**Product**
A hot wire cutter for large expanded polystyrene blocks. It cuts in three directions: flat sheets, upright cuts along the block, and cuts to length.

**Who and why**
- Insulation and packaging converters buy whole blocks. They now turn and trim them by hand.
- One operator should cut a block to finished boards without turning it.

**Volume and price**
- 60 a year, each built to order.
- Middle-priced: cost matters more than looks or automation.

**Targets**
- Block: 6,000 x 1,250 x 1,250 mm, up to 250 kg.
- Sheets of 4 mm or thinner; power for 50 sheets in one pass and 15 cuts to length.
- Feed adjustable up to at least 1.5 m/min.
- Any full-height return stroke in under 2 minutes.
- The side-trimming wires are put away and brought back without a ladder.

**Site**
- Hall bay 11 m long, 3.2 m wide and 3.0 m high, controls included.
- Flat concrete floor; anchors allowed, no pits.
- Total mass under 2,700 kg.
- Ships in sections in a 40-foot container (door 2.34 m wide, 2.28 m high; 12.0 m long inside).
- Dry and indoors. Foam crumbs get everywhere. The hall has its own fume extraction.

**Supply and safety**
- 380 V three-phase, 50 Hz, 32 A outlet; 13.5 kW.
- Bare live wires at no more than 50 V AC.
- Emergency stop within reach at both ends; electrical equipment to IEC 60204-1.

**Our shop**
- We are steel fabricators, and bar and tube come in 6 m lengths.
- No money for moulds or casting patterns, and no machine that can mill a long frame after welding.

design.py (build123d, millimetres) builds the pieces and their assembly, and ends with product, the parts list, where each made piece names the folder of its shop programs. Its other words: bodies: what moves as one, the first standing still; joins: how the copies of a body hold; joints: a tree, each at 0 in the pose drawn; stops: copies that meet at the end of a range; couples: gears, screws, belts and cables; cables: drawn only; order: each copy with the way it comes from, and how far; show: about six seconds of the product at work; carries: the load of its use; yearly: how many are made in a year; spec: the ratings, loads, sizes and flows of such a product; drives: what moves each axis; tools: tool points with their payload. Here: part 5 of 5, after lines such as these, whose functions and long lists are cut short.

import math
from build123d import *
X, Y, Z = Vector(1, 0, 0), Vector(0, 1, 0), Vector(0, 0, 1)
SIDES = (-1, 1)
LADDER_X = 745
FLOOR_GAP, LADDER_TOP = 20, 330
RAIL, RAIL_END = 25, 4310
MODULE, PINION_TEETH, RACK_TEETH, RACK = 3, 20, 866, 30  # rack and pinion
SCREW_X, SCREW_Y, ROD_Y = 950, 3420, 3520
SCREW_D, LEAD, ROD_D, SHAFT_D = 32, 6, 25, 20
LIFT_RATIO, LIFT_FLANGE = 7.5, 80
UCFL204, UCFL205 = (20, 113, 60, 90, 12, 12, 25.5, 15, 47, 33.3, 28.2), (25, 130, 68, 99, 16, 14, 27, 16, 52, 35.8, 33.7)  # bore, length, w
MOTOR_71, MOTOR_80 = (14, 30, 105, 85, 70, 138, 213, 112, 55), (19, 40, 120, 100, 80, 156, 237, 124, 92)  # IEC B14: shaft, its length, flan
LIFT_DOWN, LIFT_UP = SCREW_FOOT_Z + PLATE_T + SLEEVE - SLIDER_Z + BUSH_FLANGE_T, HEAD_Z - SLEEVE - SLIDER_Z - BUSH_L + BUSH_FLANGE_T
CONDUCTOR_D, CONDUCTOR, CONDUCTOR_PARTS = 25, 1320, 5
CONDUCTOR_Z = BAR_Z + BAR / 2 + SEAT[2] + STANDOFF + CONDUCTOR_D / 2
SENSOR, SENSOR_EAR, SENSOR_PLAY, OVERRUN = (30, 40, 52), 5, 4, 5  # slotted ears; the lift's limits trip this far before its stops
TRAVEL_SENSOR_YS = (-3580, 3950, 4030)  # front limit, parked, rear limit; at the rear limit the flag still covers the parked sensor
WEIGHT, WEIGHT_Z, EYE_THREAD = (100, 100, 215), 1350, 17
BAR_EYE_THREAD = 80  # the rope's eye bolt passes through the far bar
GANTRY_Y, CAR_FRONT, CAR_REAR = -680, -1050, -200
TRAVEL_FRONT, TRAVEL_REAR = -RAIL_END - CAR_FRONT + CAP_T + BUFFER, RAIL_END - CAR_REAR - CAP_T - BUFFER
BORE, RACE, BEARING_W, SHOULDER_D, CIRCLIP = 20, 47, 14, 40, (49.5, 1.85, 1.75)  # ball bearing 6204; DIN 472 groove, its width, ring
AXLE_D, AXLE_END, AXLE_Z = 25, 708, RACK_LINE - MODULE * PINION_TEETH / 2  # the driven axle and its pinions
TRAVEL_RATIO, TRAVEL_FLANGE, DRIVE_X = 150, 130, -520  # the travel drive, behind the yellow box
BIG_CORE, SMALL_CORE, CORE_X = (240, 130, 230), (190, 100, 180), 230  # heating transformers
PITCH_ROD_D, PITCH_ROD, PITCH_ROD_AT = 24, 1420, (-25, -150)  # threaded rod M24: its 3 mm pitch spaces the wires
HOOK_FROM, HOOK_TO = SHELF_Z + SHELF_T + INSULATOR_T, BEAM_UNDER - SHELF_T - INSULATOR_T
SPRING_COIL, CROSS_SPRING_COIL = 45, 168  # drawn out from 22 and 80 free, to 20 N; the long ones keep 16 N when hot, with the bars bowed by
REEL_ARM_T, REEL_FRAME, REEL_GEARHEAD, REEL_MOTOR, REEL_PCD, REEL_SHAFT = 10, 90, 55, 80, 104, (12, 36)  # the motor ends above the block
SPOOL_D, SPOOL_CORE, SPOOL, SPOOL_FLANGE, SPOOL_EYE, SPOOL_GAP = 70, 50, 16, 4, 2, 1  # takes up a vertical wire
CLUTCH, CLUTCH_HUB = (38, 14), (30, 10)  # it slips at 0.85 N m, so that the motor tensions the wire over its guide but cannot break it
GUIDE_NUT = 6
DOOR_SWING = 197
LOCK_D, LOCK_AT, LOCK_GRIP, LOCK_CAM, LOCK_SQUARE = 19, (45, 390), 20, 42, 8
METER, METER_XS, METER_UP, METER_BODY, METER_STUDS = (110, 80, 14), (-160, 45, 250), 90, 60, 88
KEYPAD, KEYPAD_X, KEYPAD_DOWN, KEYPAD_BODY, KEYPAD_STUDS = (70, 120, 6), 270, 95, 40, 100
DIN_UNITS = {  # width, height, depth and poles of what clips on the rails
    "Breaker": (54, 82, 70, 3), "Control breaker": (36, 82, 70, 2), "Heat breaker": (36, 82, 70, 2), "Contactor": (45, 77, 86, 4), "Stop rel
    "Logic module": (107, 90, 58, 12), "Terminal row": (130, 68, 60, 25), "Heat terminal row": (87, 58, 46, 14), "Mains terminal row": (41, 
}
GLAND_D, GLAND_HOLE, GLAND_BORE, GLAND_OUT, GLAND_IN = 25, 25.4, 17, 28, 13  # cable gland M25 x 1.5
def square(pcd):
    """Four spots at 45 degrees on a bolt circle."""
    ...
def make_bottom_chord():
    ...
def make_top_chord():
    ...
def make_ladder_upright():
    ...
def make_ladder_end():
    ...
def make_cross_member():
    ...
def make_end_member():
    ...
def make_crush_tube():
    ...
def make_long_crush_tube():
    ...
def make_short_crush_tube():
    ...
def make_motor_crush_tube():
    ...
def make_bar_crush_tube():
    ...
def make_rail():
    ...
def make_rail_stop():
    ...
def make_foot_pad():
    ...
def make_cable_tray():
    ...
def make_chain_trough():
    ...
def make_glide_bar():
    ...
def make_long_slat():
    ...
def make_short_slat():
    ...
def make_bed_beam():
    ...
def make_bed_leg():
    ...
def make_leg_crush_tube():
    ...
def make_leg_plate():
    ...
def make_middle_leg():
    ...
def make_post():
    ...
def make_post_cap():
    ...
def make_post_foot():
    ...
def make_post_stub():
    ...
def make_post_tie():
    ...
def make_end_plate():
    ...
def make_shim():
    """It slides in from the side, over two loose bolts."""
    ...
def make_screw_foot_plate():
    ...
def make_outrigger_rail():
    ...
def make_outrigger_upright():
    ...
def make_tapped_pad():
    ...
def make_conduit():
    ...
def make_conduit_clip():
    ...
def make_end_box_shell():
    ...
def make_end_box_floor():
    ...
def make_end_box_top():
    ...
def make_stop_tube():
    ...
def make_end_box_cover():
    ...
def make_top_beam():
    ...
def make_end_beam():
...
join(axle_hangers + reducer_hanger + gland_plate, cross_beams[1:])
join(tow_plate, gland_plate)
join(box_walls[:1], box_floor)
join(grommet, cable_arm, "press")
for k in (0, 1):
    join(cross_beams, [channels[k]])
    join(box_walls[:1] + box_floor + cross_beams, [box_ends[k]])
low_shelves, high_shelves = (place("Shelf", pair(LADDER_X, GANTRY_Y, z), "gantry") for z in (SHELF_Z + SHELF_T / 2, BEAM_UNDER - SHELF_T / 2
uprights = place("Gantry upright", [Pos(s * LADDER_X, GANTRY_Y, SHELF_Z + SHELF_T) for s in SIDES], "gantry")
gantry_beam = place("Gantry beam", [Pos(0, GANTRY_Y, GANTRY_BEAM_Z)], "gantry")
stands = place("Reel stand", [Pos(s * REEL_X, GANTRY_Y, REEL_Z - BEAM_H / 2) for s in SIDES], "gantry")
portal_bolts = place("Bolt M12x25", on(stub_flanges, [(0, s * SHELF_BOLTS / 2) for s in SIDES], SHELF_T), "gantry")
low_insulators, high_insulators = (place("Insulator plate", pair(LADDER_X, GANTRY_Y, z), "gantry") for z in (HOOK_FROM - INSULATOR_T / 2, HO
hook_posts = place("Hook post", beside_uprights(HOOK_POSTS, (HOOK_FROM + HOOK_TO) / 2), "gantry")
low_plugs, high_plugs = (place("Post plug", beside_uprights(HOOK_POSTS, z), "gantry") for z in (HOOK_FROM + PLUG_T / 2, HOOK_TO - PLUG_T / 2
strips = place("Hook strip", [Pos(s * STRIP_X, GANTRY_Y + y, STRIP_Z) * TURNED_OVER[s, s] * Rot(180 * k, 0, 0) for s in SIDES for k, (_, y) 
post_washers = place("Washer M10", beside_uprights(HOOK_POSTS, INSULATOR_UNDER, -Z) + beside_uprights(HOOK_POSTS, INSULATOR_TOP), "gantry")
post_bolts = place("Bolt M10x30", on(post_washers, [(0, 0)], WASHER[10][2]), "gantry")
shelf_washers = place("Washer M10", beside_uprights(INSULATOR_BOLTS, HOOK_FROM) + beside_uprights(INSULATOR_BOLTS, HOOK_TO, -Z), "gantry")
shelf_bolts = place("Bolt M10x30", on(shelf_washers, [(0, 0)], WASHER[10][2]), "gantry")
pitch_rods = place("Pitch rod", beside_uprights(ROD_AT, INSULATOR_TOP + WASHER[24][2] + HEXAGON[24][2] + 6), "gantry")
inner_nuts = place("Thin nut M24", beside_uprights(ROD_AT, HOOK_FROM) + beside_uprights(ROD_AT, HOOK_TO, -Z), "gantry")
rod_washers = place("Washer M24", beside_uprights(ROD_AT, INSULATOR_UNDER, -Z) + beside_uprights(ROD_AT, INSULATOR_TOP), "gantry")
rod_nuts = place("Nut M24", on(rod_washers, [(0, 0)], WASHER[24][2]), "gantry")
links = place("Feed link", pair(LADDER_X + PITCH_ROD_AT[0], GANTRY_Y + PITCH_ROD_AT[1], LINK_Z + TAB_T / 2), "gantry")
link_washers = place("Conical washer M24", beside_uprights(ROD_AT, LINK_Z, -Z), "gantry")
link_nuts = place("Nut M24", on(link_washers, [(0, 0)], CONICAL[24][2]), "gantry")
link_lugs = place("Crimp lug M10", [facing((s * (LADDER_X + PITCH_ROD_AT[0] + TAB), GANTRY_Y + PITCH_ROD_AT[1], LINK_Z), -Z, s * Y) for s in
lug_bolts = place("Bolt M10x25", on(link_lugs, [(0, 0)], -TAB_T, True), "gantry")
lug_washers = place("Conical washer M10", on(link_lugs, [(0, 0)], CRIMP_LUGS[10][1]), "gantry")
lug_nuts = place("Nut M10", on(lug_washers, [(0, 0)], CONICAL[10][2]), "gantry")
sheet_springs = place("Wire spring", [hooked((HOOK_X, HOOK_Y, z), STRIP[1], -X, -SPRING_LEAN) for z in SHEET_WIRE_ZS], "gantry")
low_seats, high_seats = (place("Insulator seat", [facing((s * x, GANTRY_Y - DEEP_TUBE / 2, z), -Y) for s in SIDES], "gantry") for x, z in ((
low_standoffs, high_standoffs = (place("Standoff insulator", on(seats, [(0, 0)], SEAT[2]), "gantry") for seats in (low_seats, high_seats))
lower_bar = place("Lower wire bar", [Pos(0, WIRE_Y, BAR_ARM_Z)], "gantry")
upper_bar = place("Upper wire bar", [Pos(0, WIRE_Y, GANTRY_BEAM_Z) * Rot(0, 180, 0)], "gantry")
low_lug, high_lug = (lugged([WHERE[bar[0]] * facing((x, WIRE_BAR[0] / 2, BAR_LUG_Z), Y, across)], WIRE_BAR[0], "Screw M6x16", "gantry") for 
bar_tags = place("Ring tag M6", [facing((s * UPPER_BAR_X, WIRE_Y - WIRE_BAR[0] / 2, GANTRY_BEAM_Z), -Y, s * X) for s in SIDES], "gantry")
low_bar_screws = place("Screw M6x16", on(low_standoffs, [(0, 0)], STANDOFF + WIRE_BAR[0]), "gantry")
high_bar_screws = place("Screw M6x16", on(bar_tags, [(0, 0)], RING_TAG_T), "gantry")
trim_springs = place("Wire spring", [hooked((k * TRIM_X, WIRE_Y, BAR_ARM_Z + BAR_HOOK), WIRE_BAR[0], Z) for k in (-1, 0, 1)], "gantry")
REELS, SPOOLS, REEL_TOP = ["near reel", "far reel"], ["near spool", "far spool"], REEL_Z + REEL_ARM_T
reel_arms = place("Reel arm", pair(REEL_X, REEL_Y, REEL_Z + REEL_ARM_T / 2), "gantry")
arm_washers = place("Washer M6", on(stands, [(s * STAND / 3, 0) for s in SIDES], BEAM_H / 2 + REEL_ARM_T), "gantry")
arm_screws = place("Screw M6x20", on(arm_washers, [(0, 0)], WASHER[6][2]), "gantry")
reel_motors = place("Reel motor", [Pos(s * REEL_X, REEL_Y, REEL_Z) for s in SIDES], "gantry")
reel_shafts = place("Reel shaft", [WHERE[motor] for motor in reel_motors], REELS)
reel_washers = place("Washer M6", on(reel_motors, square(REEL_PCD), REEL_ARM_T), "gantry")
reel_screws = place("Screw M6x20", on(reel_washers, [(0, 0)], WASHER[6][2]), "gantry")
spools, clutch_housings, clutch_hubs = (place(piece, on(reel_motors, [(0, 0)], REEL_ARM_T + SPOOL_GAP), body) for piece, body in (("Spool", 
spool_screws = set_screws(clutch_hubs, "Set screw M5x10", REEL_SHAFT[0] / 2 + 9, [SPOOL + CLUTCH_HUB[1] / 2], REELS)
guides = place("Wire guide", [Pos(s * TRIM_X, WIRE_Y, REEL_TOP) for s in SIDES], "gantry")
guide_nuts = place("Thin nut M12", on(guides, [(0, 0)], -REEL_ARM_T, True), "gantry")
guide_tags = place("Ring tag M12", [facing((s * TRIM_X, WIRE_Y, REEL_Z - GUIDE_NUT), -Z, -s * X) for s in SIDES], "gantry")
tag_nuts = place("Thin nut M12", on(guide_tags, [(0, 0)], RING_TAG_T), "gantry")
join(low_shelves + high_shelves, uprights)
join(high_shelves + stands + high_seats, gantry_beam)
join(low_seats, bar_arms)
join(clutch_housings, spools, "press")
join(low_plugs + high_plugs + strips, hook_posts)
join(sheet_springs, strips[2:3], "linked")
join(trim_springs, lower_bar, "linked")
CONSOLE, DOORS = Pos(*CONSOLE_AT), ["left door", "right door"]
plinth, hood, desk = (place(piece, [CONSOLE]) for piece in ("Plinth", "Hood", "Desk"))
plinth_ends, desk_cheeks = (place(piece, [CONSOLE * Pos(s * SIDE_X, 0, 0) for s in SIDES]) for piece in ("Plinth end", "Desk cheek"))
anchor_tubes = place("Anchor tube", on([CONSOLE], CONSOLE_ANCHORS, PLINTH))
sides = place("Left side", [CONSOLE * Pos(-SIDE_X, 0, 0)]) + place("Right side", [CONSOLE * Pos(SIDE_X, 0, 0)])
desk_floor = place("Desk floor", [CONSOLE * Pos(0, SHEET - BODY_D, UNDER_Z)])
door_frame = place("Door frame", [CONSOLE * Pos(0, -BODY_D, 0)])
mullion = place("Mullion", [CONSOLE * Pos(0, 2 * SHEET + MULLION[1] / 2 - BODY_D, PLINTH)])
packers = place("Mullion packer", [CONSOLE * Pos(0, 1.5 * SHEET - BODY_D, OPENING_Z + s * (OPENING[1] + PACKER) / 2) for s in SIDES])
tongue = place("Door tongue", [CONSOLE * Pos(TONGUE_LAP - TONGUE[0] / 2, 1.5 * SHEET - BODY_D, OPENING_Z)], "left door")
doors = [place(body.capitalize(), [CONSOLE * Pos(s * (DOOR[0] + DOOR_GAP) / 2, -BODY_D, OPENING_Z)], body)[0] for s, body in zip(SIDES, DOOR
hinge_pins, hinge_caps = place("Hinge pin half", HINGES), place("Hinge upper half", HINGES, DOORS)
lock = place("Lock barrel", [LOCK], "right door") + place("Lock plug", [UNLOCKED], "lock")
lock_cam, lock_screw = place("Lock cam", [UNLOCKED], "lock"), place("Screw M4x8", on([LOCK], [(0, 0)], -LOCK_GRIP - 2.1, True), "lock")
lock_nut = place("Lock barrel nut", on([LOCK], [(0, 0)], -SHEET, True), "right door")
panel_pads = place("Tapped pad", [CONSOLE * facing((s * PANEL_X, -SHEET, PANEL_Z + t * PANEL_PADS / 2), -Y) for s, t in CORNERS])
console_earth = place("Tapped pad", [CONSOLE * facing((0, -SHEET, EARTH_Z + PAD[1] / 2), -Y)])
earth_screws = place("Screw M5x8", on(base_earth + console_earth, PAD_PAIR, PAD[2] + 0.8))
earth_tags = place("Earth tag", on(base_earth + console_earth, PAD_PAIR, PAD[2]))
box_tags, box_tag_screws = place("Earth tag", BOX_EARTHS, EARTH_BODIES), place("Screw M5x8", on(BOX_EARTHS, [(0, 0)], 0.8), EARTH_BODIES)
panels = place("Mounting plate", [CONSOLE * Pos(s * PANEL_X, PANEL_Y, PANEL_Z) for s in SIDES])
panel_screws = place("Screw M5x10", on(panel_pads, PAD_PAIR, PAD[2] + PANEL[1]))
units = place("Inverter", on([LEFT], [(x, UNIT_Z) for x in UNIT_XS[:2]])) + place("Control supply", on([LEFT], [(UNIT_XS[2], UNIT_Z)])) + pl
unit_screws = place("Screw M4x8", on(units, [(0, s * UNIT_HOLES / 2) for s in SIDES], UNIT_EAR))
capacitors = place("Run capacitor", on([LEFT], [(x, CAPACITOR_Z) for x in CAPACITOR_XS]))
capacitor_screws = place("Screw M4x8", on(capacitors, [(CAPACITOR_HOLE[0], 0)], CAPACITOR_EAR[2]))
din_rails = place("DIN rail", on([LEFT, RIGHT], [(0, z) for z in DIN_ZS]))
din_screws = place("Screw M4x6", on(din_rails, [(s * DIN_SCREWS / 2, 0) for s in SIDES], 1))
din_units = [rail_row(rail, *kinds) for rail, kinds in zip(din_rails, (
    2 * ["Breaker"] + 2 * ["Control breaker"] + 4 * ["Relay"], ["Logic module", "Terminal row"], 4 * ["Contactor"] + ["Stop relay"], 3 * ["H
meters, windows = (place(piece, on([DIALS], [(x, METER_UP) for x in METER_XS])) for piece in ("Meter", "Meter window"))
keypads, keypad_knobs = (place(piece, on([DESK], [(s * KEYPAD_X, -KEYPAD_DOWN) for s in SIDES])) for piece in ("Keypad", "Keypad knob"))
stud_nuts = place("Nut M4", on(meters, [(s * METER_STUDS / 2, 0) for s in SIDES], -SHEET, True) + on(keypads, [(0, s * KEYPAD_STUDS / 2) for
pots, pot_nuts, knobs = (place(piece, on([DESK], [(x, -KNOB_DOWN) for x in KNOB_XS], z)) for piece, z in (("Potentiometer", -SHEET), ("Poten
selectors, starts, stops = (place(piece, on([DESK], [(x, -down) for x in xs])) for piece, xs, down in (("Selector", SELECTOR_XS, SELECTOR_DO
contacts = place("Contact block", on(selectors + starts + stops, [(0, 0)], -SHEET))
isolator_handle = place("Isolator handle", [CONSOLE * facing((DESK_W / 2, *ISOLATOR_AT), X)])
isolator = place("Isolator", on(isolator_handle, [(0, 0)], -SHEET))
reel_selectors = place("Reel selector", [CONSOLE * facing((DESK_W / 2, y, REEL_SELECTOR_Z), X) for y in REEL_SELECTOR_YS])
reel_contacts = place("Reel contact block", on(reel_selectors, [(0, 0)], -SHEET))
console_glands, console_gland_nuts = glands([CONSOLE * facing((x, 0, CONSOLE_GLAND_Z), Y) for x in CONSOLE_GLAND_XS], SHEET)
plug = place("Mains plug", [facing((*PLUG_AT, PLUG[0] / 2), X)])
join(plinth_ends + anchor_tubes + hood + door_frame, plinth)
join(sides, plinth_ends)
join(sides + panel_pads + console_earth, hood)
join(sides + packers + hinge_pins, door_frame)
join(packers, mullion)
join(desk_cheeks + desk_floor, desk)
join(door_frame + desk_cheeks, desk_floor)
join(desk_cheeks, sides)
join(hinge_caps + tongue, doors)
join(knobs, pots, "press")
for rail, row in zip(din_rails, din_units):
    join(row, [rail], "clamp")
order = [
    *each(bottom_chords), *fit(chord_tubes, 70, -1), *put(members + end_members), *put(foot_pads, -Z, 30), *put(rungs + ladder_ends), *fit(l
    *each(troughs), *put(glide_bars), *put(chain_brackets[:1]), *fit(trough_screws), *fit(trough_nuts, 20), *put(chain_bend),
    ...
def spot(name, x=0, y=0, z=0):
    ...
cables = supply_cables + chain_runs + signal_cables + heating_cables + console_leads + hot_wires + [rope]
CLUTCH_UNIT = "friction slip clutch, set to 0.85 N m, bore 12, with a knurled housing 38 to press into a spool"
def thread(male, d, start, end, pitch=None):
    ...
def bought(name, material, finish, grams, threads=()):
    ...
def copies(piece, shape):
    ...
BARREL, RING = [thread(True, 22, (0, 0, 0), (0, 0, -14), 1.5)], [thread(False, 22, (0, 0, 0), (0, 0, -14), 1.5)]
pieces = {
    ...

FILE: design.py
    "Pitch rod": bought("threaded rod M24 x 3, A2, 1420 long", "stainless steel 304", "#8d8582 metal", 4200, [thread(True, PITCH_ROD_D, (0, 0, 0), (0, 0, -PITCH_ROD))]),
    "Sensor": bought("inductive proximity sensor 24 V, 15 mm range, PNP, with slotted ears", "pbt", "black plastic", 130),
    "Feed box": bought("junction box 80 x 70 x 50 with a 63 A terminal", "pc", "light grey plastic", 160, [thread(False, 5, (0, 0, s * 20), (-10, 0, s * 20)) for s in SIDES]),
    "Transformer core": bought("isolating heating transformer 380 V to 32 V, 5 kVA, with thermal cut-out", "electrical steel", "dark grey paint", 30000),
    "Transformer coil": bought("isolating heating transformer 380 V to 32 V, 5 kVA, with thermal cut-out", "copper", "copper", 11000),
    "Small transformer core": bought("isolating heating transformer 380 V to 40 V, 2 kVA, with thermal cut-out", "electrical steel", "dark grey paint", 15000),
    "Small transformer coil": bought("isolating heating transformer 380 V to 40 V, 2 kVA, with thermal cut-out", "copper", "copper", 5500),
    "Reel motor": bought("reversible AC geared motor, frame 90, 230 V 25 W, 10 rpm, 4 N m, with holding brake", "aluminium", "#2b2826 paint", 2400, [thread(False, 6, (x, y, 0), (x, y, -14)) for x, y in square(REEL_PCD)]),
    "Reel shaft": bought("reversible AC geared motor, frame 90, 230 V 25 W, 10 rpm, 4 N m, with holding brake", "steel", "steel", 70),
    "Clutch housing": bought(CLUTCH_UNIT, "steel", "zinc steel", 70),
    "Clutch hub": bought(CLUTCH_UNIT, "steel", "zinc steel", 85, [thread(False, 5, (0, CLUTCH_HUB[0] / 2, SPOOL + CLUTCH_HUB[1] / 2), (0, REEL_SHAFT[0] / 2, SPOOL + CLUTCH_HUB[1] / 2))]),
    "Cable gland": bought("long-thread polyamide gland M25, grips 9 to 17 mm", "pa6", "black plastic", 19, [thread(True, GLAND_D, (0, 0, 0), (0, 0, -GLAND_IN), 1.5)]),
    "Gland nut": bought("gland locknut M25 x 1.5, nylon", "pa6", "black plastic", 3, [thread(False, GLAND_D, (0, 0, 0), (0, 0, 6), 1.5)]),
    "Stop button": bought("emergency stop button 22 mm, 30 mm head, twist release", "pa6", "#b01824 plastic", 25, BARREL),
    "Start button": bought("push button 22 mm, momentary, raised", "pa6", "#5aa02c plastic", 15, BARREL),
    "Selector": bought("selector switch head 22 mm, 2 positions", "pa6", "black plastic", 19, BARREL),
    "Reel selector": bought("selector switch head 22 mm, 3 positions, sprung to the middle", "pa6", "black plastic", 19, BARREL),
    "Contact block": bought("contact block 1 NO + 2 NC, 24 V 6 A, with its 22 mm fixing ring", "pa6", "grey plastic", 32, RING),
    "Reel contact block": bought("contact block 2 NO, 24 V 6 A, with its 22 mm fixing ring", "pa6", "grey plastic", 28, RING),
    "Isolator handle": bought("lockable isolator switch, 3 poles, 400 V 63 A, 22 mm centre fixing", "pa6", "red plastic", 60, BARREL),
    "Isolator": bought("lockable isolator switch, 3 poles, 400 V 63 A, 22 mm centre fixing", "pa6", "grey plastic", 230, RING),
    "Meter": bought("panel voltmeter 110 x 80, moving iron, 0 to 450 V", "abs", "black plastic", 180, [thread(True, 4, (s * METER_STUDS / 2, 0, 0), (s * METER_STUDS / 2, 0, -10)) for s in SIDES]),
    "Meter window": bought("panel voltmeter 110 x 80, moving iron, 0 to 450 V", "pc", "white plastic", 30),
    "Keypad": bought("remote keypad for an inverter, with speed knob", "abs", "white plastic", 110, [thread(True, 4, (0, s * KEYPAD_STUDS / 2, 0), (0, s * KEYPAD_STUDS / 2, -10)) for s in SIDES]),
    "Keypad knob": bought("remote keypad for an inverter, with speed knob", "abs", "dark grey plastic", 4),
    "Potentiometer": bought("wirewound potentiometer 10 k 2 W, bush M10 x 0.75, knurled shaft 6", "steel", "zinc steel", 35, [thread(True, 10, (0, 0, 0), (0, 0, 8), 0.75)]),
    "Potentiometer nut": bought("panel nut M10 x 0.75", "brass", "nickel", 1, [thread(False, 10, (0, 0, 0), (0, 0, 2), 0.75)]),
    "Knob": bought("fluted control knob 42 with skirt, push-on, for a knurled shaft 6", "abs", "black plastic", 28),
    "Hinge pin half": bought("lift-off barrel hinge for welding, 10 by 50, pin 6", "mild steel S235", "#a8a69f paint", 19),
    "Hinge upper half": bought("lift-off barrel hinge for welding, 10 by 50, pin 6", "mild steel S235", "#a8a69f paint", 11),
    "Lock barrel": bought("cam lock 19 x 20, cam 42", "zinc", "chrome", 18, [thread(True, LOCK_D, (0, 0, 0), (0, 0, -LOCK_GRIP), 1)]),
    "Lock plug": bought("cam lock 19 x 20, cam 42", "zinc", "dark grey paint", 14, [thread(False, 4, (0, 0, -LOCK_GRIP - 2), (0, 0, -LOCK_GRIP + 7))]),
    "Lock cam": bought("cam lock 19 x 20, cam 42", "steel", "zinc steel", 11),
    "Lock barrel nut": bought("cam lock 19 x 20, cam 42", "steel", "zinc steel", 3, [thread(False, LOCK_D, (0, 0, 0), (0, 0, 3), 1)]),
    "Grommet": bought("grommet for a hole of 16 in 8 mm plate, bore 11", "rubber", "black rubber", 2),
    "Conduit bush": bought("push-in rubber end bush for steel conduit 32", "rubber", "black rubber", 6),
    "Earth tag": bought("crimped ring tag M5 for an earth wire of 6 mm2", "copper", "tin", 2),
    "Ring tag M6": bought("bare crimp ring terminal M6 for 4 to 6 mm2", "copper", "tin", 2),
    "Ring tag M12": bought("bare crimp ring terminal M12 for 4 to 6 mm2", "copper", "tin", 2.5),
    "Run capacitor": bought("motor run capacitor 2.5 uF 450 V, 37 x 28 x 17, with an ear and two push-on tags", "abs", "black plastic", 24),
    "Mains plug": bought("industrial mains plug IEC 60309, 400 V 32 A, 3P+N+E, with cord grip", "pa6", "#b01824 plastic", 260),
    "Inverter": bought("frequency inverter 400 V 0.75 kW 2.5 A, with brake output", "pc", "dark grey plastic", 1000),
    "Control supply": bought("enclosed power supply 230 V to 24 V 4.5 A 108 W", "aluminium", "aluminium", 420),
    "Heat regulator": bought("thyristor power regulator 380 V 25 A, with its fast fuse, on its heat sink", "aluminium", "black anodised", 1100),
    "DIN rail": bought("DIN rail 35 x 7.5, 260 long", "steel", "zinc steel", 85),
    "Breaker": bought("circuit breaker, 3 poles, 400 V, C32 or C6, DIN rail clip", "pa6", "white plastic", 330),
    "Control breaker": bought("circuit breaker, 2 poles, 230 V, C4, DIN rail clip", "pa6", "white plastic", 220),
    "Heat breaker": bought("circuit breaker, 2 poles, 400 V, D16, D10 or D6, DIN rail clip", "pa6", "white plastic", 220),
    "Contactor": bought("contactor 400 V 32 A, coil 24 V, DIN rail clip", "pa6", "dark grey plastic", 380),
    "Stop relay": bought("emergency stop relay 24 V, manual reset, DIN rail clip", "pa6", "yellow plastic", 190),
    "Relay": bought("relay, coil 24 V, 2 changeover contacts 250 V 8 A, on its socket, DIN rail clip", "pc", "#d98a2b plastic", 60),
    "Logic module": bought("programmable logic relay 24 V, 12 inputs, 6 relay outputs, DIN rail clip", "pc", "light grey plastic", 300),
    "Terminal row": bought("20 two-tier terminal blocks 2.5 mm2 and 5 earth blocks, DIN rail clip", "pa6", "grey plastic", 380),
    "Heat terminal row": bought("10 terminal blocks 4 mm2 and 4 earth blocks, DIN rail clip", "pa6", "grey plastic", 180),
    "Mains terminal row": bought("2 neutral terminal blocks 6 mm2 and 3 earth blocks, DIN rail clip", "pa6", "grey plastic", 90),
    "Bolt M12x30": {"bought": "ISO4017 M12x30"},
    "Bolt M12x25": {"bought": "ISO4017 M12x25"},
    "Bolt M10x150": {"bought": "ISO4017 M10x150"},
    "Bolt M10x120": {"bought": "ISO4017 M10x120"},
    "Bolt M10x80": {"bought": "ISO4017 M10x80"},
    "Bolt M10x70": {"bought": "ISO4017 M10x70"},
    "Bolt M10x65": {"bought": "ISO4017 M10x65"},
    "Bolt M10x30": {"bought": "ISO4017 M10x30"},
    "Bolt M10x25": {"bought": "ISO4017 M10x25"},
    "Screw M8x50": {"bought": "ISO4762 M8x50"},
    "Screw M8x25": {"bought": "ISO4762 M8x25"},
    "Screw M8x20": {"bought": "ISO4762 M8x20"},
    "Screw M8x12": {"bought": "ISO4762 M8x12"},
    "Screw M6x40": {"bought": "ISO4762 M6x40"},
    "Screw M6x20": {"bought": "ISO4762 M6x20"},
    "Screw M6x16": {"bought": "ISO4762 M6x16"},
    "Screw M6x12": {"bought": "ISO4762 M6x12"},
    "Screw M5x16": {"bought": "ISO4762 M5x16"},
    "Screw M5x12": {"bought": "ISO4762 M5x12"},
    "Screw M5x10": {"bought": "ISO4762 M5x10"},
    "Screw M5x8": {"bought": "ISO4762 M5x8"},
    "Set screw M8x10": {"bought": "ISO4026 M8x10"},
    "Set screw M6x6": {"bought": "ISO4026 M6x6"},
    "Set screw M5x10": {"bought": "ISO4026 M5x10"},
    "Nut M4": {"bought": "ISO4032 M4"},
    "Nut M5": {"bought": "ISO4032 M5"},
    "Nut M6": {"bought": "ISO4032 M6"},
    "Nut M10": {"bought": "ISO4032 M10"},
    "Nut M24": {"bought": "ISO4032 M24"},
    "Thin nut M12": {"bought": "ISO4035 M12"},
    "Thin nut M16": {"bought": "ISO4035 M16"},
    "Thin nut M20": {"bought": "ISO4035 M20"},
    "Thin nut M24": {"bought": "ISO4035 M24"},
    "Lock nut M20": {"bought": "ISO7040 M20"},
    "Lock nut M10": {"bought": "ISO7040 M10"},
    "Screw M4x8": {"bought": "ISO7045 M4x8"},
    "Screw M4x6": {"bought": "ISO7045 M4x6"},
    "Washer M6": {"bought": "ISO7089 M6"},
    "Washer M8": {"bought": "ISO7089 M8"},
    "Washer M10": {"bought": "ISO7089 M10"},
    "Washer M12": {"bought": "ISO7089 M12"},
    "Washer M20": {"bought": "ISO7089 M20"},
    "Washer M24": {"bought": "ISO7089 M24"},
}

# ---- How it moves


def joint(name, kind, fixed, at, axis, moves=None, **more):
    return {"name": name, "type": kind, "on": fixed, "moves": moves or name, "at": list(WHERE[at].position if isinstance(at, str) else at), "axis": list(axis), **more}


def geared(follows, drive, ratio, follower, driver):
    return {"follows": follows, "drive": drive, "ratio": ratio, "between": [follower, driver], "unit": True}


joints = [
    joint("lift", "slide", "frame", bushes[0], Z, "near bar", range=[LIFT_DOWN, LIFT_UP]),
    joint("far lift", "slide", "frame", bushes[2], Z, "far bar", range=[LIFT_DOWN, LIFT_UP]),
    joint("travel", "slide", "frame", (-LADDER_X, GANTRY_Y, LADDER_TOP + RAIL), Y, "gantry", range=[TRAVEL_FRONT, TRAVEL_REAR], after={"lift": LIFT_UP}),
    *[joint(body, "hinge", "frame", box, Z) for body, box in zip(SCREWS, corner_boxes)],
    *[joint(body, "hinge", "frame", box, X) for body, box in zip(CROSS_SHAFTS, tees)],
    joint("line shaft", "hinge", "frame", "Lift reducer-1", Y),
    joint("lift rotor", "hinge", "frame", "Lift rotor-1", Z),
    joint("sheave", "hinge", "frame", sheave["wheel"][0], Y),
    joint("counterweight", "cord", "frame", keeper[0], -Z, range=[LIFT_DOWN, LIFT_UP]),
    joint("drive axle", "hinge", "gantry", "Travel reducer-1", X),
    joint("travel rotor", "hinge", "gantry", "Travel rotor-1", Y),
    *[joint(body, "hinge", "gantry", names["wheel"][0], -X) for body, names in zip(WHEELS, wheels)],
    *[joint(body, "hinge", "gantry", motor, Z) for body, motor in zip(REELS, reel_motors)],
    *[joint(body, "hinge", reel, motor, Z, holds_by=clutch) for body, reel, motor, *clutch in zip(SPOOLS, REELS, reel_motors, clutch_hubs, clutch_housings)],
    joint("chain bend", "slide", "frame", chain_bend[0], Y, range=[TRAVEL_FRONT / 2, TRAVEL_REAR / 2], lifts_off=True),
    joint("left door", "hinge", "frame", hinge_pins[0], -Z, range=[0, DOOR_SWING], holds_by="hand", lifts_off=True, after={"right door": 90}),
    joint("right door", "hinge", "frame", hinge_pins[2], Z, range=[0, DOOR_SWING], holds_by="hand", lifts_off=True),
    joint("lock", "hinge", "right door", lock[0], -Y, range=[0, 90], holds_by=lock),
]
couples = [
    geared(SCREWS[0], "lift", -360 / LEAD, screws[0], lead_nuts[0]),
    geared(CROSS_SHAFTS[0], SCREWS[0], -1, corner_pinions[0], corner_wheels[0]),
    geared(SCREWS[2], CROSS_SHAFTS[0], -1, corner_wheels[2], corner_pinions[2]),
    geared("far lift", SCREWS[2], -LEAD / 360, lead_nuts[2], screws[2]),
    geared("line shaft", CROSS_SHAFTS[0], -1, tee_pinions[0], tee_wheels[0]),
    geared(CROSS_SHAFTS[1], "line shaft", -1, tee_wheels[1], tee_pinions[1]),
    *[geared(SCREWS[k], CROSS_SHAFTS[1], -1, corner_wheels[k], corner_pinions[k]) for k in (1, 3)],
    geared("lift rotor", "line shaft", LIFT_RATIO, "Lift worm-1", "Lift worm wheel-1"),
    {"follows": "counterweight", "drive": "far lift", "ratio": 1, "cable": True},
    {"follows": "chain bend", "drive": "travel", "ratio": 0.5, "cable": True},
    {"follows": "drive axle", "drive": "travel", "ratio": math.degrees(2 / (MODULE * PINION_TEETH)), "between": [pinions[0], racks[0]]},
    geared("travel rotor", "drive axle", TRAVEL_RATIO, "Travel worm-1", "Travel worm wheel-1"),
]
PARKED = TRAVEL_SENSOR_YS[1] - spot(travel_flag[0]).Y
end_stops = [("travel", TRAVEL_FRONT, buffers[0], rail_stops[0]), ("travel", TRAVEL_REAR, buffers[1], rail_stops[1]),
             *[(name, at, bushes[k], sleeves[k]) for name, k in (("lift", 0), ("far lift", 2)) for at, sleeves in ((LIFT_DOWN, low_sleeves), (LIFT_UP, high_sleeves))],
             ("left door", 0, tongue[0], mullion[0]), ("right door", 0, doors[1], tongue[0]), *[(name, DOOR_SWING, door, side) for name, door, side in zip(DOORS, doors, sides)]]

if __name__ == "__main__":
    assembly = Compound(children=[
        *copies("Bottom chord", make_bottom_chord()),  # Bottom chord
        *copies("Top chord", make_top_chord()),  # Top chord
        *copies("Ladder upright", make_ladder_upright()),  # Ladder upright
        *copies("Ladder end", make_ladder_end()),  # Ladder end
        *copies("Cross member", make_cross_member()),  # Cross member
        *copies("End member", make_end_member()),  # End member
        *copies("Crush tube", make_crush_tube()),  # Crush tube
        *copies("Long crush tube", make_long_crush_tube()),  # Long crush tube
        *copies("Short crush tube", make_short_crush_tube()),  # Short crush tube
        *copies("Motor crush tube", make_motor_crush_tube()),  # Motor crush tube
        *copies("Rail", make_rail()),  # Rail
        *copies("Rail stop", make_rail_stop()),  # Rail stop
        *copies("Foot pad", make_foot_pad()),  # Foot pad
        *copies("Cable tray", make_cable_tray()),  # Cable tray
        *copies("Chain trough", make_chain_trough()),  # Chain trough
        *copies("Glide bar", make_glide_bar()),  # Glide bar
        *copies("Long slat", make_long_slat()),  # Long slat
        *copies("Short slat", make_short_slat()),  # Short slat
        *copies("Bed beam", make_bed_beam()),  # Bed beam
        *copies("Bed leg", make_bed_leg()),  # Bed leg
        *copies("Leg crush tube", make_leg_crush_tube()),  # Leg crush tube
        *copies("Leg plate", make_leg_plate()),  # Leg plate
        *copies("Middle leg", make_middle_leg()),  # Middle leg
        *copies("Post", make_post()),  # Post
        *copies("Post cap", make_post_cap()),  # Post cap
        *copies("Post foot", make_post_foot()),  # Post foot
        *copies("Post stub", make_post_stub()),  # Post stub
        *copies("Post tie", make_post_tie()),  # Post tie
        *copies("End plate", make_end_plate()),  # End plate
        *copies("Shim", make_shim()),  # Shim
        *copies("Screw foot plate", make_screw_foot_plate()),  # Screw foot plate
        *copies("Outrigger rail", make_outrigger_rail()),  # Outrigger rail
        *copies("Outrigger upright", make_outrigger_upright()),  # Outrigger upright
        *copies("Tapped pad", make_tapped_pad()),  # Tapped pad
        *copies("End box shell", make_end_box_shell()),  # End box shell
        *copies("End box floor", make_end_box_floor()),  # End box floor
        *copies("End box top", make_end_box_top()),  # End box top
        *copies("End box cover", make_end_box_cover()),  # End box cover
        *copies("Stop tube", make_stop_tube()),  # Stop tube
        *copies("Top beam", make_top_beam()),  # Top beam
        *copies("End beam", make_end_beam()),  # End beam
        *copies("Top member", make_top_member()),  # Top member
        *copies("Motor member", make_motor_member()),  # Motor member
        *copies("Head plate", make_head_plate()),  # Head plate
        *copies("Sheave cheek", make_sheave_cheek()),  # Sheave cheek
        *copies("Rope keeper", make_rope_keeper()),  # Rope keeper
        *copies("Sheave", make_sheave()),  # Sheave
        *copies("Conduit clip", make_conduit_clip()),  # Conduit clip
        *copies("Counterweight", make_counterweight()),  # Counterweight
        *copies("Lift bar", make_lift_bar()),  # Lift bar
        *copies("Rope bar", make_rope_bar()),  # Rope bar
        *copies("Bar crush tube", make_bar_crush_tube()),  # Bar crush tube
        *copies("Insulator seat", make_insulator_seat()),  # Insulator seat
        *copies("Lift flag", make_lift_flag()),  # Lift flag
        *copies("Flag arm", make_flag_arm()),  # Flag arm
        *copies("Scraper block", make_scraper_block()),  # Scraper block
        *copies("Slider plate", make_slider_plate()),  # Slider plate
        *copies("Cable hanger", make_cable_hanger()),  # Cable hanger
        *copies("Sensor flag", make_sensor_flag()),  # Sensor flag
        *copies("Side channel", make_side_channel()),  # Side channel
        *copies("Rail scraper", make_rail_scraper()),  # Rail scraper
        *copies("Cross beam", make_cross_beam()),  # Cross beam
        *copies("Gantry stub", make_gantry_stub()),  # Gantry stub
        *copies("Stub flange", make_stub_flange()),  # Stub flange
        *copies("Wire bar arm", make_wire_bar_arm()),  # Wire bar arm
        *copies("Axle hanger", make_axle_hanger()),  # Axle hanger
        *copies("Reducer hanger", make_reducer_hanger()),  # Reducer hanger
        *copies("Box front", make_box_front()),  # Box front
        *copies("Box back", make_box_back()),  # Box back

        *copies("Box floor", make_box_floor()),  # Box floor
        *copies("Box end", make_box_end()),  # Box end
        *copies("Box lid", make_box_lid()),  # Box lid
        *copies("Gland plate", make_gland_plate()),  # Gland plate
        *copies("Tow plate", make_tow_plate()),  # Tow plate
        *copies("Cable arm", make_cable_arm()),  # Cable arm
        *copies("Gantry upright", make_gantry_upright()),  # Gantry upright
        *copies("Shelf", make_shelf()),  # Shelf
        *copies("Gantry beam", make_gantry_beam()),  # Gantry beam
        *copies("Reel stand", make_reel_stand()),  # Reel stand
        *copies("Hook post", make_hook_post()),  # Hook post
        *copies("Post plug", make_post_plug()),  # Post plug
        *copies("Hook strip", make_hook_strip()),  # Hook strip
        *copies("Plinth", make_plinth()),  # Plinth
        *copies("Plinth end", make_plinth_end()),  # Plinth end
        *copies("Left side", make_left_side()),  # Left side
        *copies("Right side", make_right_side()),  # Right side
        *copies("Hood", make_hood()),  # Hood
        *copies("Desk", make_desk()),  # Desk
        *copies("Desk floor", make_desk_floor()),  # Desk floor
        *copies("Desk cheek", make_desk_cheek()),  # Desk cheek
        *copies("Door frame", make_door_frame()),  # Door frame
        *copies("Mullion packer", make_mullion_packer()),  # Mullion packer
        *copies("Door tongue", make_door_tongue()),  # Door tongue
        *copies("Left door", make_left_door()),  # Left door
        *copies("Right door", make_right_door()),  # Right door
        *copies("Mullion", make_mullion()),  # Mullion
        *copies("Anchor tube", make_anchor_tube()),  # Anchor tube
        *copies("Conduit", make_conduit()),  # Conduit
        *copies("Line shaft", make_line_shaft()),  # Line shaft
        *copies("Tail shaft", make_tail_shaft()),  # Tail shaft
        *copies("Cross shaft", make_cross_shaft()),  # Cross shaft
        *copies("Drive axle", make_drive_axle()),  # Drive axle
        *copies("Coupling", make_coupling()),  # Coupling
        *copies("Pinion", make_pinion()),  # Pinion
        *copies("Guide wheel", make_guide_wheel()),  # Guide wheel
        *copies("Plain wheel", make_plain_wheel()),  # Plain wheel
        *copies("Wheel pin", make_wheel_pin()),  # Wheel pin
        *copies("Stop sleeve", make_stop_sleeve()),  # Stop sleeve
        *copies("Wheel spacer", make_wheel_spacer()),  # Wheel spacer
        *copies("Guide rod", make_guide_rod()),  # Guide rod
        *copies("Conductor", make_conductor()),  # Conductor
        *copies("Wire locator", make_wire_locator()),  # Wire locator
        *copies("Lower wire bar", make_lower_wire_bar()),  # Lower wire bar
        *copies("Upper wire bar", make_upper_wire_bar()),  # Upper wire bar
        *copies("Wire guide", make_wire_guide()),  # Wire guide
        *copies("Feed link", make_feed_link()),  # Feed link
        *copies("Insulator plate", make_insulator_plate()),  # Insulator plate
        *copies("Reel arm", make_reel_arm()),  # Reel arm
        *copies("Spool", make_spool()),  # Spool
        *copies("Mounting plate", make_mounting_plate()),  # Mounting plate
        *copies("Ball bearing outer ring", make_ring(28.7, RACE, BEARING_W)),  # Ball bearing outer ring
        *copies("Ball bearing inner ring", make_ring(BORE, 28.6, BEARING_W)),  # Ball bearing inner ring
        *copies("Levelling foot", make_levelling_foot()),  # Levelling foot
        *copies("Rack", make_rack()),  # Rack
        *copies("Spring pin", make_spring_pin()),  # Spring pin
        *copies("Energy chain", make_chain_bend()),  # Energy chain
        *copies("Chain bracket", make_chain_bracket()),  # Chain bracket
        *copies("UCFL204 housing", make_flange_housing(UCFL204)),  # UCFL204 housing
        *copies("UCFL204 outer ring", make_insert_outer(UCFL204)),  # UCFL204 outer ring
        *copies("UCFL204 inner ring", make_insert_inner(UCFL204)),  # UCFL204 inner ring
        *copies("UCFL205 housing", make_flange_housing(UCFL205)),  # UCFL205 housing
        *copies("UCFL205 outer ring", make_insert_outer(UCFL205)),  # UCFL205 outer ring
        *copies("UCFL205 inner ring", make_insert_inner(UCFL205)),  # UCFL205 inner ring
        *copies("Lift reducer", make_reducer_housing(MOTOR_80, LIFT_FLANGE)),  # Lift reducer
        *copies("Lift worm", make_reducer_worm(MOTOR_80, LIFT_FLANGE)),  # Lift worm
        *copies("Lift worm wheel", make_reducer_wheel(SHAFT_D)),  # Lift worm wheel
        *copies("Lift motor", make_motor_housing(MOTOR_80)),  # Lift motor
        *copies("Lift cowl", make_motor_cowl(MOTOR_80)),  # Lift cowl
        *copies("Lift rotor", make_motor_rotor(MOTOR_80)),  # Lift rotor
        *copies("Travel reducer", make_reducer_housing(MOTOR_71, TRAVEL_FLANGE)),  # Travel reducer
        *copies("Travel worm", make_reducer_worm(MOTOR_71, TRAVEL_FLANGE)),  # Travel worm
        *copies("Travel worm wheel", make_reducer_wheel(AXLE_D)),  # Travel worm wheel
        *copies("Travel motor", make_motor_housing(MOTOR_71)),  # Travel motor
        *copies("Travel cowl", make_motor_cowl(MOTOR_71)),  # Travel cowl
        *copies("Travel rotor", make_motor_rotor(MOTOR_71)),  # Travel rotor
        *copies("Lift brake", make_motor_brake()),  # Lift brake
        *copies("Bevel housing", make_bevel_housing()),  # Bevel housing
        *copies("Bevel wheel", make_bevel_wheel()),  # Bevel wheel
        *copies("Bevel pinion", make_bevel_pinion()),  # Bevel pinion
        *copies("Lead screw", make_lead_screw()),  # Lead screw
        *copies("Lead nut", make_lead_nut()),  # Lead nut
        *copies("Ball bush", make_ball_bush()),  # Ball bush
        *copies("Thrust bearing seat washer", make_thrust_washer(SHAFT_D + 2)),  # Thrust bearing seat washer
        *copies("Thrust bearing balls", make_thrust_balls()),  # Thrust bearing balls
        *copies("Thrust bearing shaft washer", make_thrust_washer(SHAFT_D)),  # Thrust bearing shaft washer
        *copies("Key 6x6", make_key(SHAFT_D)),  # Key 6x6
        *copies("Key 8x7", make_key(AXLE_D)),  # Key 8x7
        *copies("Circlip", make_circlip()),  # Circlip
        *copies("Buffer", make_buffer()),  # Buffer
        *copies("Standoff insulator", make_standoff()),  # Standoff insulator
        *copies("Thumb screw", make_thumb_screw()),  # Thumb screw
        *copies("Wire spring", make_spring(SPRING_COIL)),  # Wire spring
        *copies("Cross wire spring", make_spring(CROSS_SPRING_COIL)),  # Cross wire spring
        *copies("Weld nut M5", make_nut(5, 4, 10)),  # Weld nut M5
        *copies("Crimp lug M6", make_crimp_lug(6)),  # Crimp lug M6
        *copies("Crimp lug M10", make_crimp_lug(10)),  # Crimp lug M10
        *copies("Conical washer M10", make_ring(*CONICAL[10])),  # Conical washer M10
        *copies("Conical washer M24", make_ring(*CONICAL[24])),  # Conical washer M24
        *copies("Eye bolt", make_eye_bolt(EYE_THREAD)),  # Eye bolt
        *copies("Long eye bolt", make_eye_bolt(BAR_EYE_THREAD)),  # Long eye bolt
        *copies("Pitch rod", make_pitch_rod()),  # Pitch rod
        *copies("Sensor", make_sensor()),  # Sensor
        *copies("Feed box", make_feed_box()),  # Feed box
        *copies("Transformer core", make_transformer_core(BIG_CORE)),  # Transformer core
        *copies("Transformer coil", make_transformer_coil(BIG_CORE)),  # Transformer coil
        *copies("Small transformer core", make_transformer_core(SMALL_CORE)),  # Small transformer core
        *copies("Small transformer coil", make_transformer_coil(SMALL_CORE)),  # Small transformer coil
        *copies("Reel motor", make_reel_motor()),  # Reel motor
        *copies("Reel shaft", make_reel_shaft()),  # Reel shaft
        *copies("Clutch housing", make_clutch_housing()),  # Clutch housing
        *copies("Clutch hub", make_clutch_hub()),  # Clutch hub
        *copies("Cable gland", make_gland()),  # Cable gland
        *copies("Gland nut", make_nut(GLAND_D, 6, 32)),  # Gland nut
        *copies("Stop button", make_operator((20, 8), (30, 14))),  # Stop button
        *copies("Start button", make_operator((22, 9))),  # Start button
        *copies("Selector", make_operator((23, 3), ((8, 28), 16))),  # Selector
        *copies("Reel selector", make_operator((23, 3), ((8, 28), 16))),  # Reel selector
        *copies("Contact block", make_contact_block(30, 40, 30)),  # Contact block
        *copies("Reel contact block", make_contact_block(30, 40, 30)),  # Reel contact block
        *copies("Isolator handle", make_operator(((64, 64), 6), (44, 8), ((12, 56), 18))),  # Isolator handle
        *copies("Isolator", make_contact_block(54, 64, 56)),  # Isolator
        *copies("Meter", make_meter()),  # Meter
        *copies("Meter window", make_meter_window()),  # Meter window
        *copies("Keypad", make_keypad()),  # Keypad
        *copies("Keypad knob", make_keypad_knob()),  # Keypad knob
        *copies("Potentiometer", make_potentiometer()),  # Potentiometer
        *copies("Potentiometer nut", make_nut(10, 2, 13)),  # Potentiometer nut
        *copies("Knob", make_knob()),  # Knob
        *copies("Hinge pin half", make_hinge_half(False)),  # Hinge pin half
        *copies("Hinge upper half", make_hinge_half(True)),  # Hinge upper half
        *copies("Lock barrel", make_lock_barrel()),  # Lock barrel
        *copies("Lock plug", make_lock_plug()),  # Lock plug
        *copies("Lock cam", make_lock_cam()),  # Lock cam
        *copies("Lock barrel nut", make_nut(LOCK_D, 3, 22)),  # Lock barrel nut
        *copies("Grommet", make_grommet()),  # Grommet
        *copies("Conduit bush", make_conduit_bush()),  # Conduit bush
        *copies("Earth tag", make_earth_tag()),  # Earth tag
        *copies("Ring tag M6", make_ring_tag(6)),  # Ring tag M6
        *copies("Ring tag M12", make_ring_tag(12)),  # Ring tag M12
        *copies("Run capacitor", make_capacitor()),  # Run capacitor
        *copies("Mains plug", make_mains_plug()),  # Mains plug
        *copies("Inverter", make_panel_unit(72, 130, 135, 30)),  # Inverter
        *copies("Control supply", make_panel_unit(50, 130, 100, 0)),  # Control supply
        *copies("Heat regulator", make_panel_unit(76, 130, 125, 55)),  # Heat regulator
        *copies("DIN rail", make_din_rail()),  # DIN rail
        *copies("Breaker", make_din_unit(*DIN_UNITS["Breaker"])),  # Breaker
        *copies("Control breaker", make_din_unit(*DIN_UNITS["Control breaker"])),  # Control breaker
        *copies("Heat breaker", make_din_unit(*DIN_UNITS["Heat breaker"])),  # Heat breaker
        *copies("Contactor", make_din_unit(*DIN_UNITS["Contactor"])),  # Contactor
        *copies("Stop relay", make_din_unit(*DIN_UNITS["Stop relay"])),  # Stop relay
        *copies("Relay", make_din_unit(*DIN_UNITS["Relay"])),  # Relay
        *copies("Logic module", make_din_unit(*DIN_UNITS["Logic module"])),  # Logic module
        *copies("Terminal row", make_din_unit(*DIN_UNITS["Terminal row"])),  # Terminal row
        *copies("Heat terminal row", make_din_unit(*DIN_UNITS["Heat terminal row"])),  # Heat terminal row
        *copies("Mains terminal row", make_din_unit(*DIN_UNITS["Mains terminal row"])),  # Mains terminal row
        *copies("Bolt M12x30", make_bolt(12, 30)),  # Bolt M12x30
        *copies("Bolt M12x25", make_bolt(12, 25)),  # Bolt M12x25
        *copies("Bolt M10x150", make_bolt(10, 150)),  # Bolt M10x150
        *copies("Bolt M10x120", make_bolt(10, 120)),  # Bolt M10x120
        *copies("Bolt M10x80", make_bolt(10, 80)),  # Bolt M10x80
        *copies("Bolt M10x70", make_bolt(10, 70)),  # Bolt M10x70
        *copies("Bolt M10x65", make_bolt(10, 65)),  # Bolt M10x65
        *copies("Bolt M10x30", make_bolt(10, 30)),  # Bolt M10x30
        *copies("Bolt M10x25", make_bolt(10, 25)),  # Bolt M10x25
        *copies("Screw M8x50", make_screw(8, 50)),  # Screw M8x50
        *copies("Screw M8x25", make_screw(8, 25)),  # Screw M8x25
        *copies("Screw M8x20", make_screw(8, 20)),  # Screw M8x20
        *copies("Screw M8x12", make_screw(8, 12)),  # Screw M8x12
        *copies("Screw M6x40", make_screw(6, 40)),  # Screw M6x40
        *copies("Screw M6x20", make_screw(6, 20)),  # Screw M6x20
        *copies("Screw M6x16", make_screw(6, 16)),  # Screw M6x16
        *copies("Screw M6x12", make_screw(6, 12)),  # Screw M6x12
        *copies("Screw M5x16", make_screw(5, 16)),  # Screw M5x16
        *copies("Screw M5x12", make_screw(5, 12)),  # Screw M5x12
        *copies("Screw M5x10", make_screw(5, 10)),  # Screw M5x10
        *copies("Screw M5x8", make_screw(5, 8)),  # Screw M5x8
        *copies("Set screw M8x10", make_set_screw(8, 10)),  # Set screw M8x10
        *copies("Set screw M6x6", make_set_screw(6, 6)),  # Set screw M6x6
        *copies("Set screw M5x10", make_set_screw(5, 10)),  # Set screw M5x10
        *copies("Nut M4", make_nut(4)),  # Nut M4
        *copies("Nut M5", make_nut(5)),  # Nut M5
        *copies("Nut M6", make_nut(6)),  # Nut M6
        *copies("Nut M10", make_nut(10)),  # Nut M10
        *copies("Nut M24", make_nut(24)),  # Nut M24
        *copies("Thin nut M12", make_nut(12, GUIDE_NUT)),  # Thin nut M12
        *copies("Thin nut M16", make_nut(16, 8)),  # Thin nut M16
        *copies("Thin nut M20", make_nut(20, 10)),  # Thin nut M20
        *copies("Thin nut M24", make_nut(24, 12)),  # Thin nut M24
        *copies("Lock nut M20", make_nut(20, collar=6)),  # Lock nut M20
        *copies("Lock nut M10", make_nut(10, collar=3)),  # Lock nut M10
        *copies("Screw M4x8", make_pan_screw(8)),  # Screw M4x8
        *copies("Screw M4x6", make_pan_screw(6)),  # Screw M4x6
        *copies("Washer M6", make_ring(*WASHER[6])),  # Washer M6
        *copies("Washer M8", make_ring(*WASHER[8])),  # Washer M8
        *copies("Washer M10", make_ring(*WASHER[10])),  # Washer M10
        *copies("Washer M12", make_ring(*WASHER[12])),  # Washer M12
        *copies("Washer M20", make_ring(*WASHER[20])),  # Washer M20
        *copies("Washer M24", make_ring(*WASHER[24])),  # Washer M24
    ])

product = {
    "name": "Foam block hot wire cutter",
    "yearly": 60,
    "pieces": pieces,
    "bodies": BODIES,
    "joins": JOINS,
    "joints": joints,
    "couples": couples,
    "stops": [{"joint": name, "at": at, "between": [a, b]} for name, at, a, b in end_stops],
    "drives": [
        {"joint": "travel", "by": ["Travel motor-1", "Travel rotor-1"], "rated": 2600, "peak": 3900, "speed": 31.5},  # 80 N m of the reducer on pinions of 60; 1.9 m/min at 55 Hz
        {"joint": "lift", "by": ["Lift motor-1", "Lift rotor-1"], "rated": 8000, "peak": 12000, "speed": 18.7, "brake": True},  # 32 N m over four screws, a quarter of it useful
        *[{"joint": name, "by": [motor, shaft], "rated": 4, "peak": 6, "speed": 60, "brake": True} for name, motor, shaft in zip(REELS, reel_motors, reel_shafts)],
    ],
    "tools": [{"on": pitch_rods[0], "at": [0, GANTRY_Y + PITCH_ROD_AT[1], (HOOK_FROM + HOOK_TO) / 2], "payload_kg": 20}, {"on": conductors[CONDUCTOR_PARTS // 2], "at": [-SCREW_X, 0, CONDUCTOR_Z], "payload_kg": 10}],  # for the drag of full banks of wires, estimated
    "cables": cables,
    "order": order,  # set screws, and screws without a lock nut on what moves, go in with thread locker; paint comes between welding and fitting
    "show": [
        {"move": {"lift": LIFT_UP - OVERRUN, "lock": 90}, "seconds": 1},
        {"move": {"travel": TRAVEL_FRONT + 120, "near reel": 60, "far reel": -60, "near spool": -50, "far spool": 50}, "seconds": 1},
        {"move": {"travel": PARKED}, "seconds": 2.4, "steady": True},
        {"move": {"lift": LIFT_DOWN + OVERRUN}, "seconds": 1.4, "steady": True},
        {"move": {"lift": LIFT_UP - OVERRUN, **dict.fromkeys(REELS + SPOOLS, 0)}, "seconds": 1},
        {"move": {"travel": 0}, "seconds": 0.8},
    ],
    "carries": [{"on": long_slats, "newtons": 3000}],
    "spec": {"grams": 2200000, "volts": 380, "watts": 13500, "hot": dict.fromkeys(cores + end_core[:1], 110)},
}
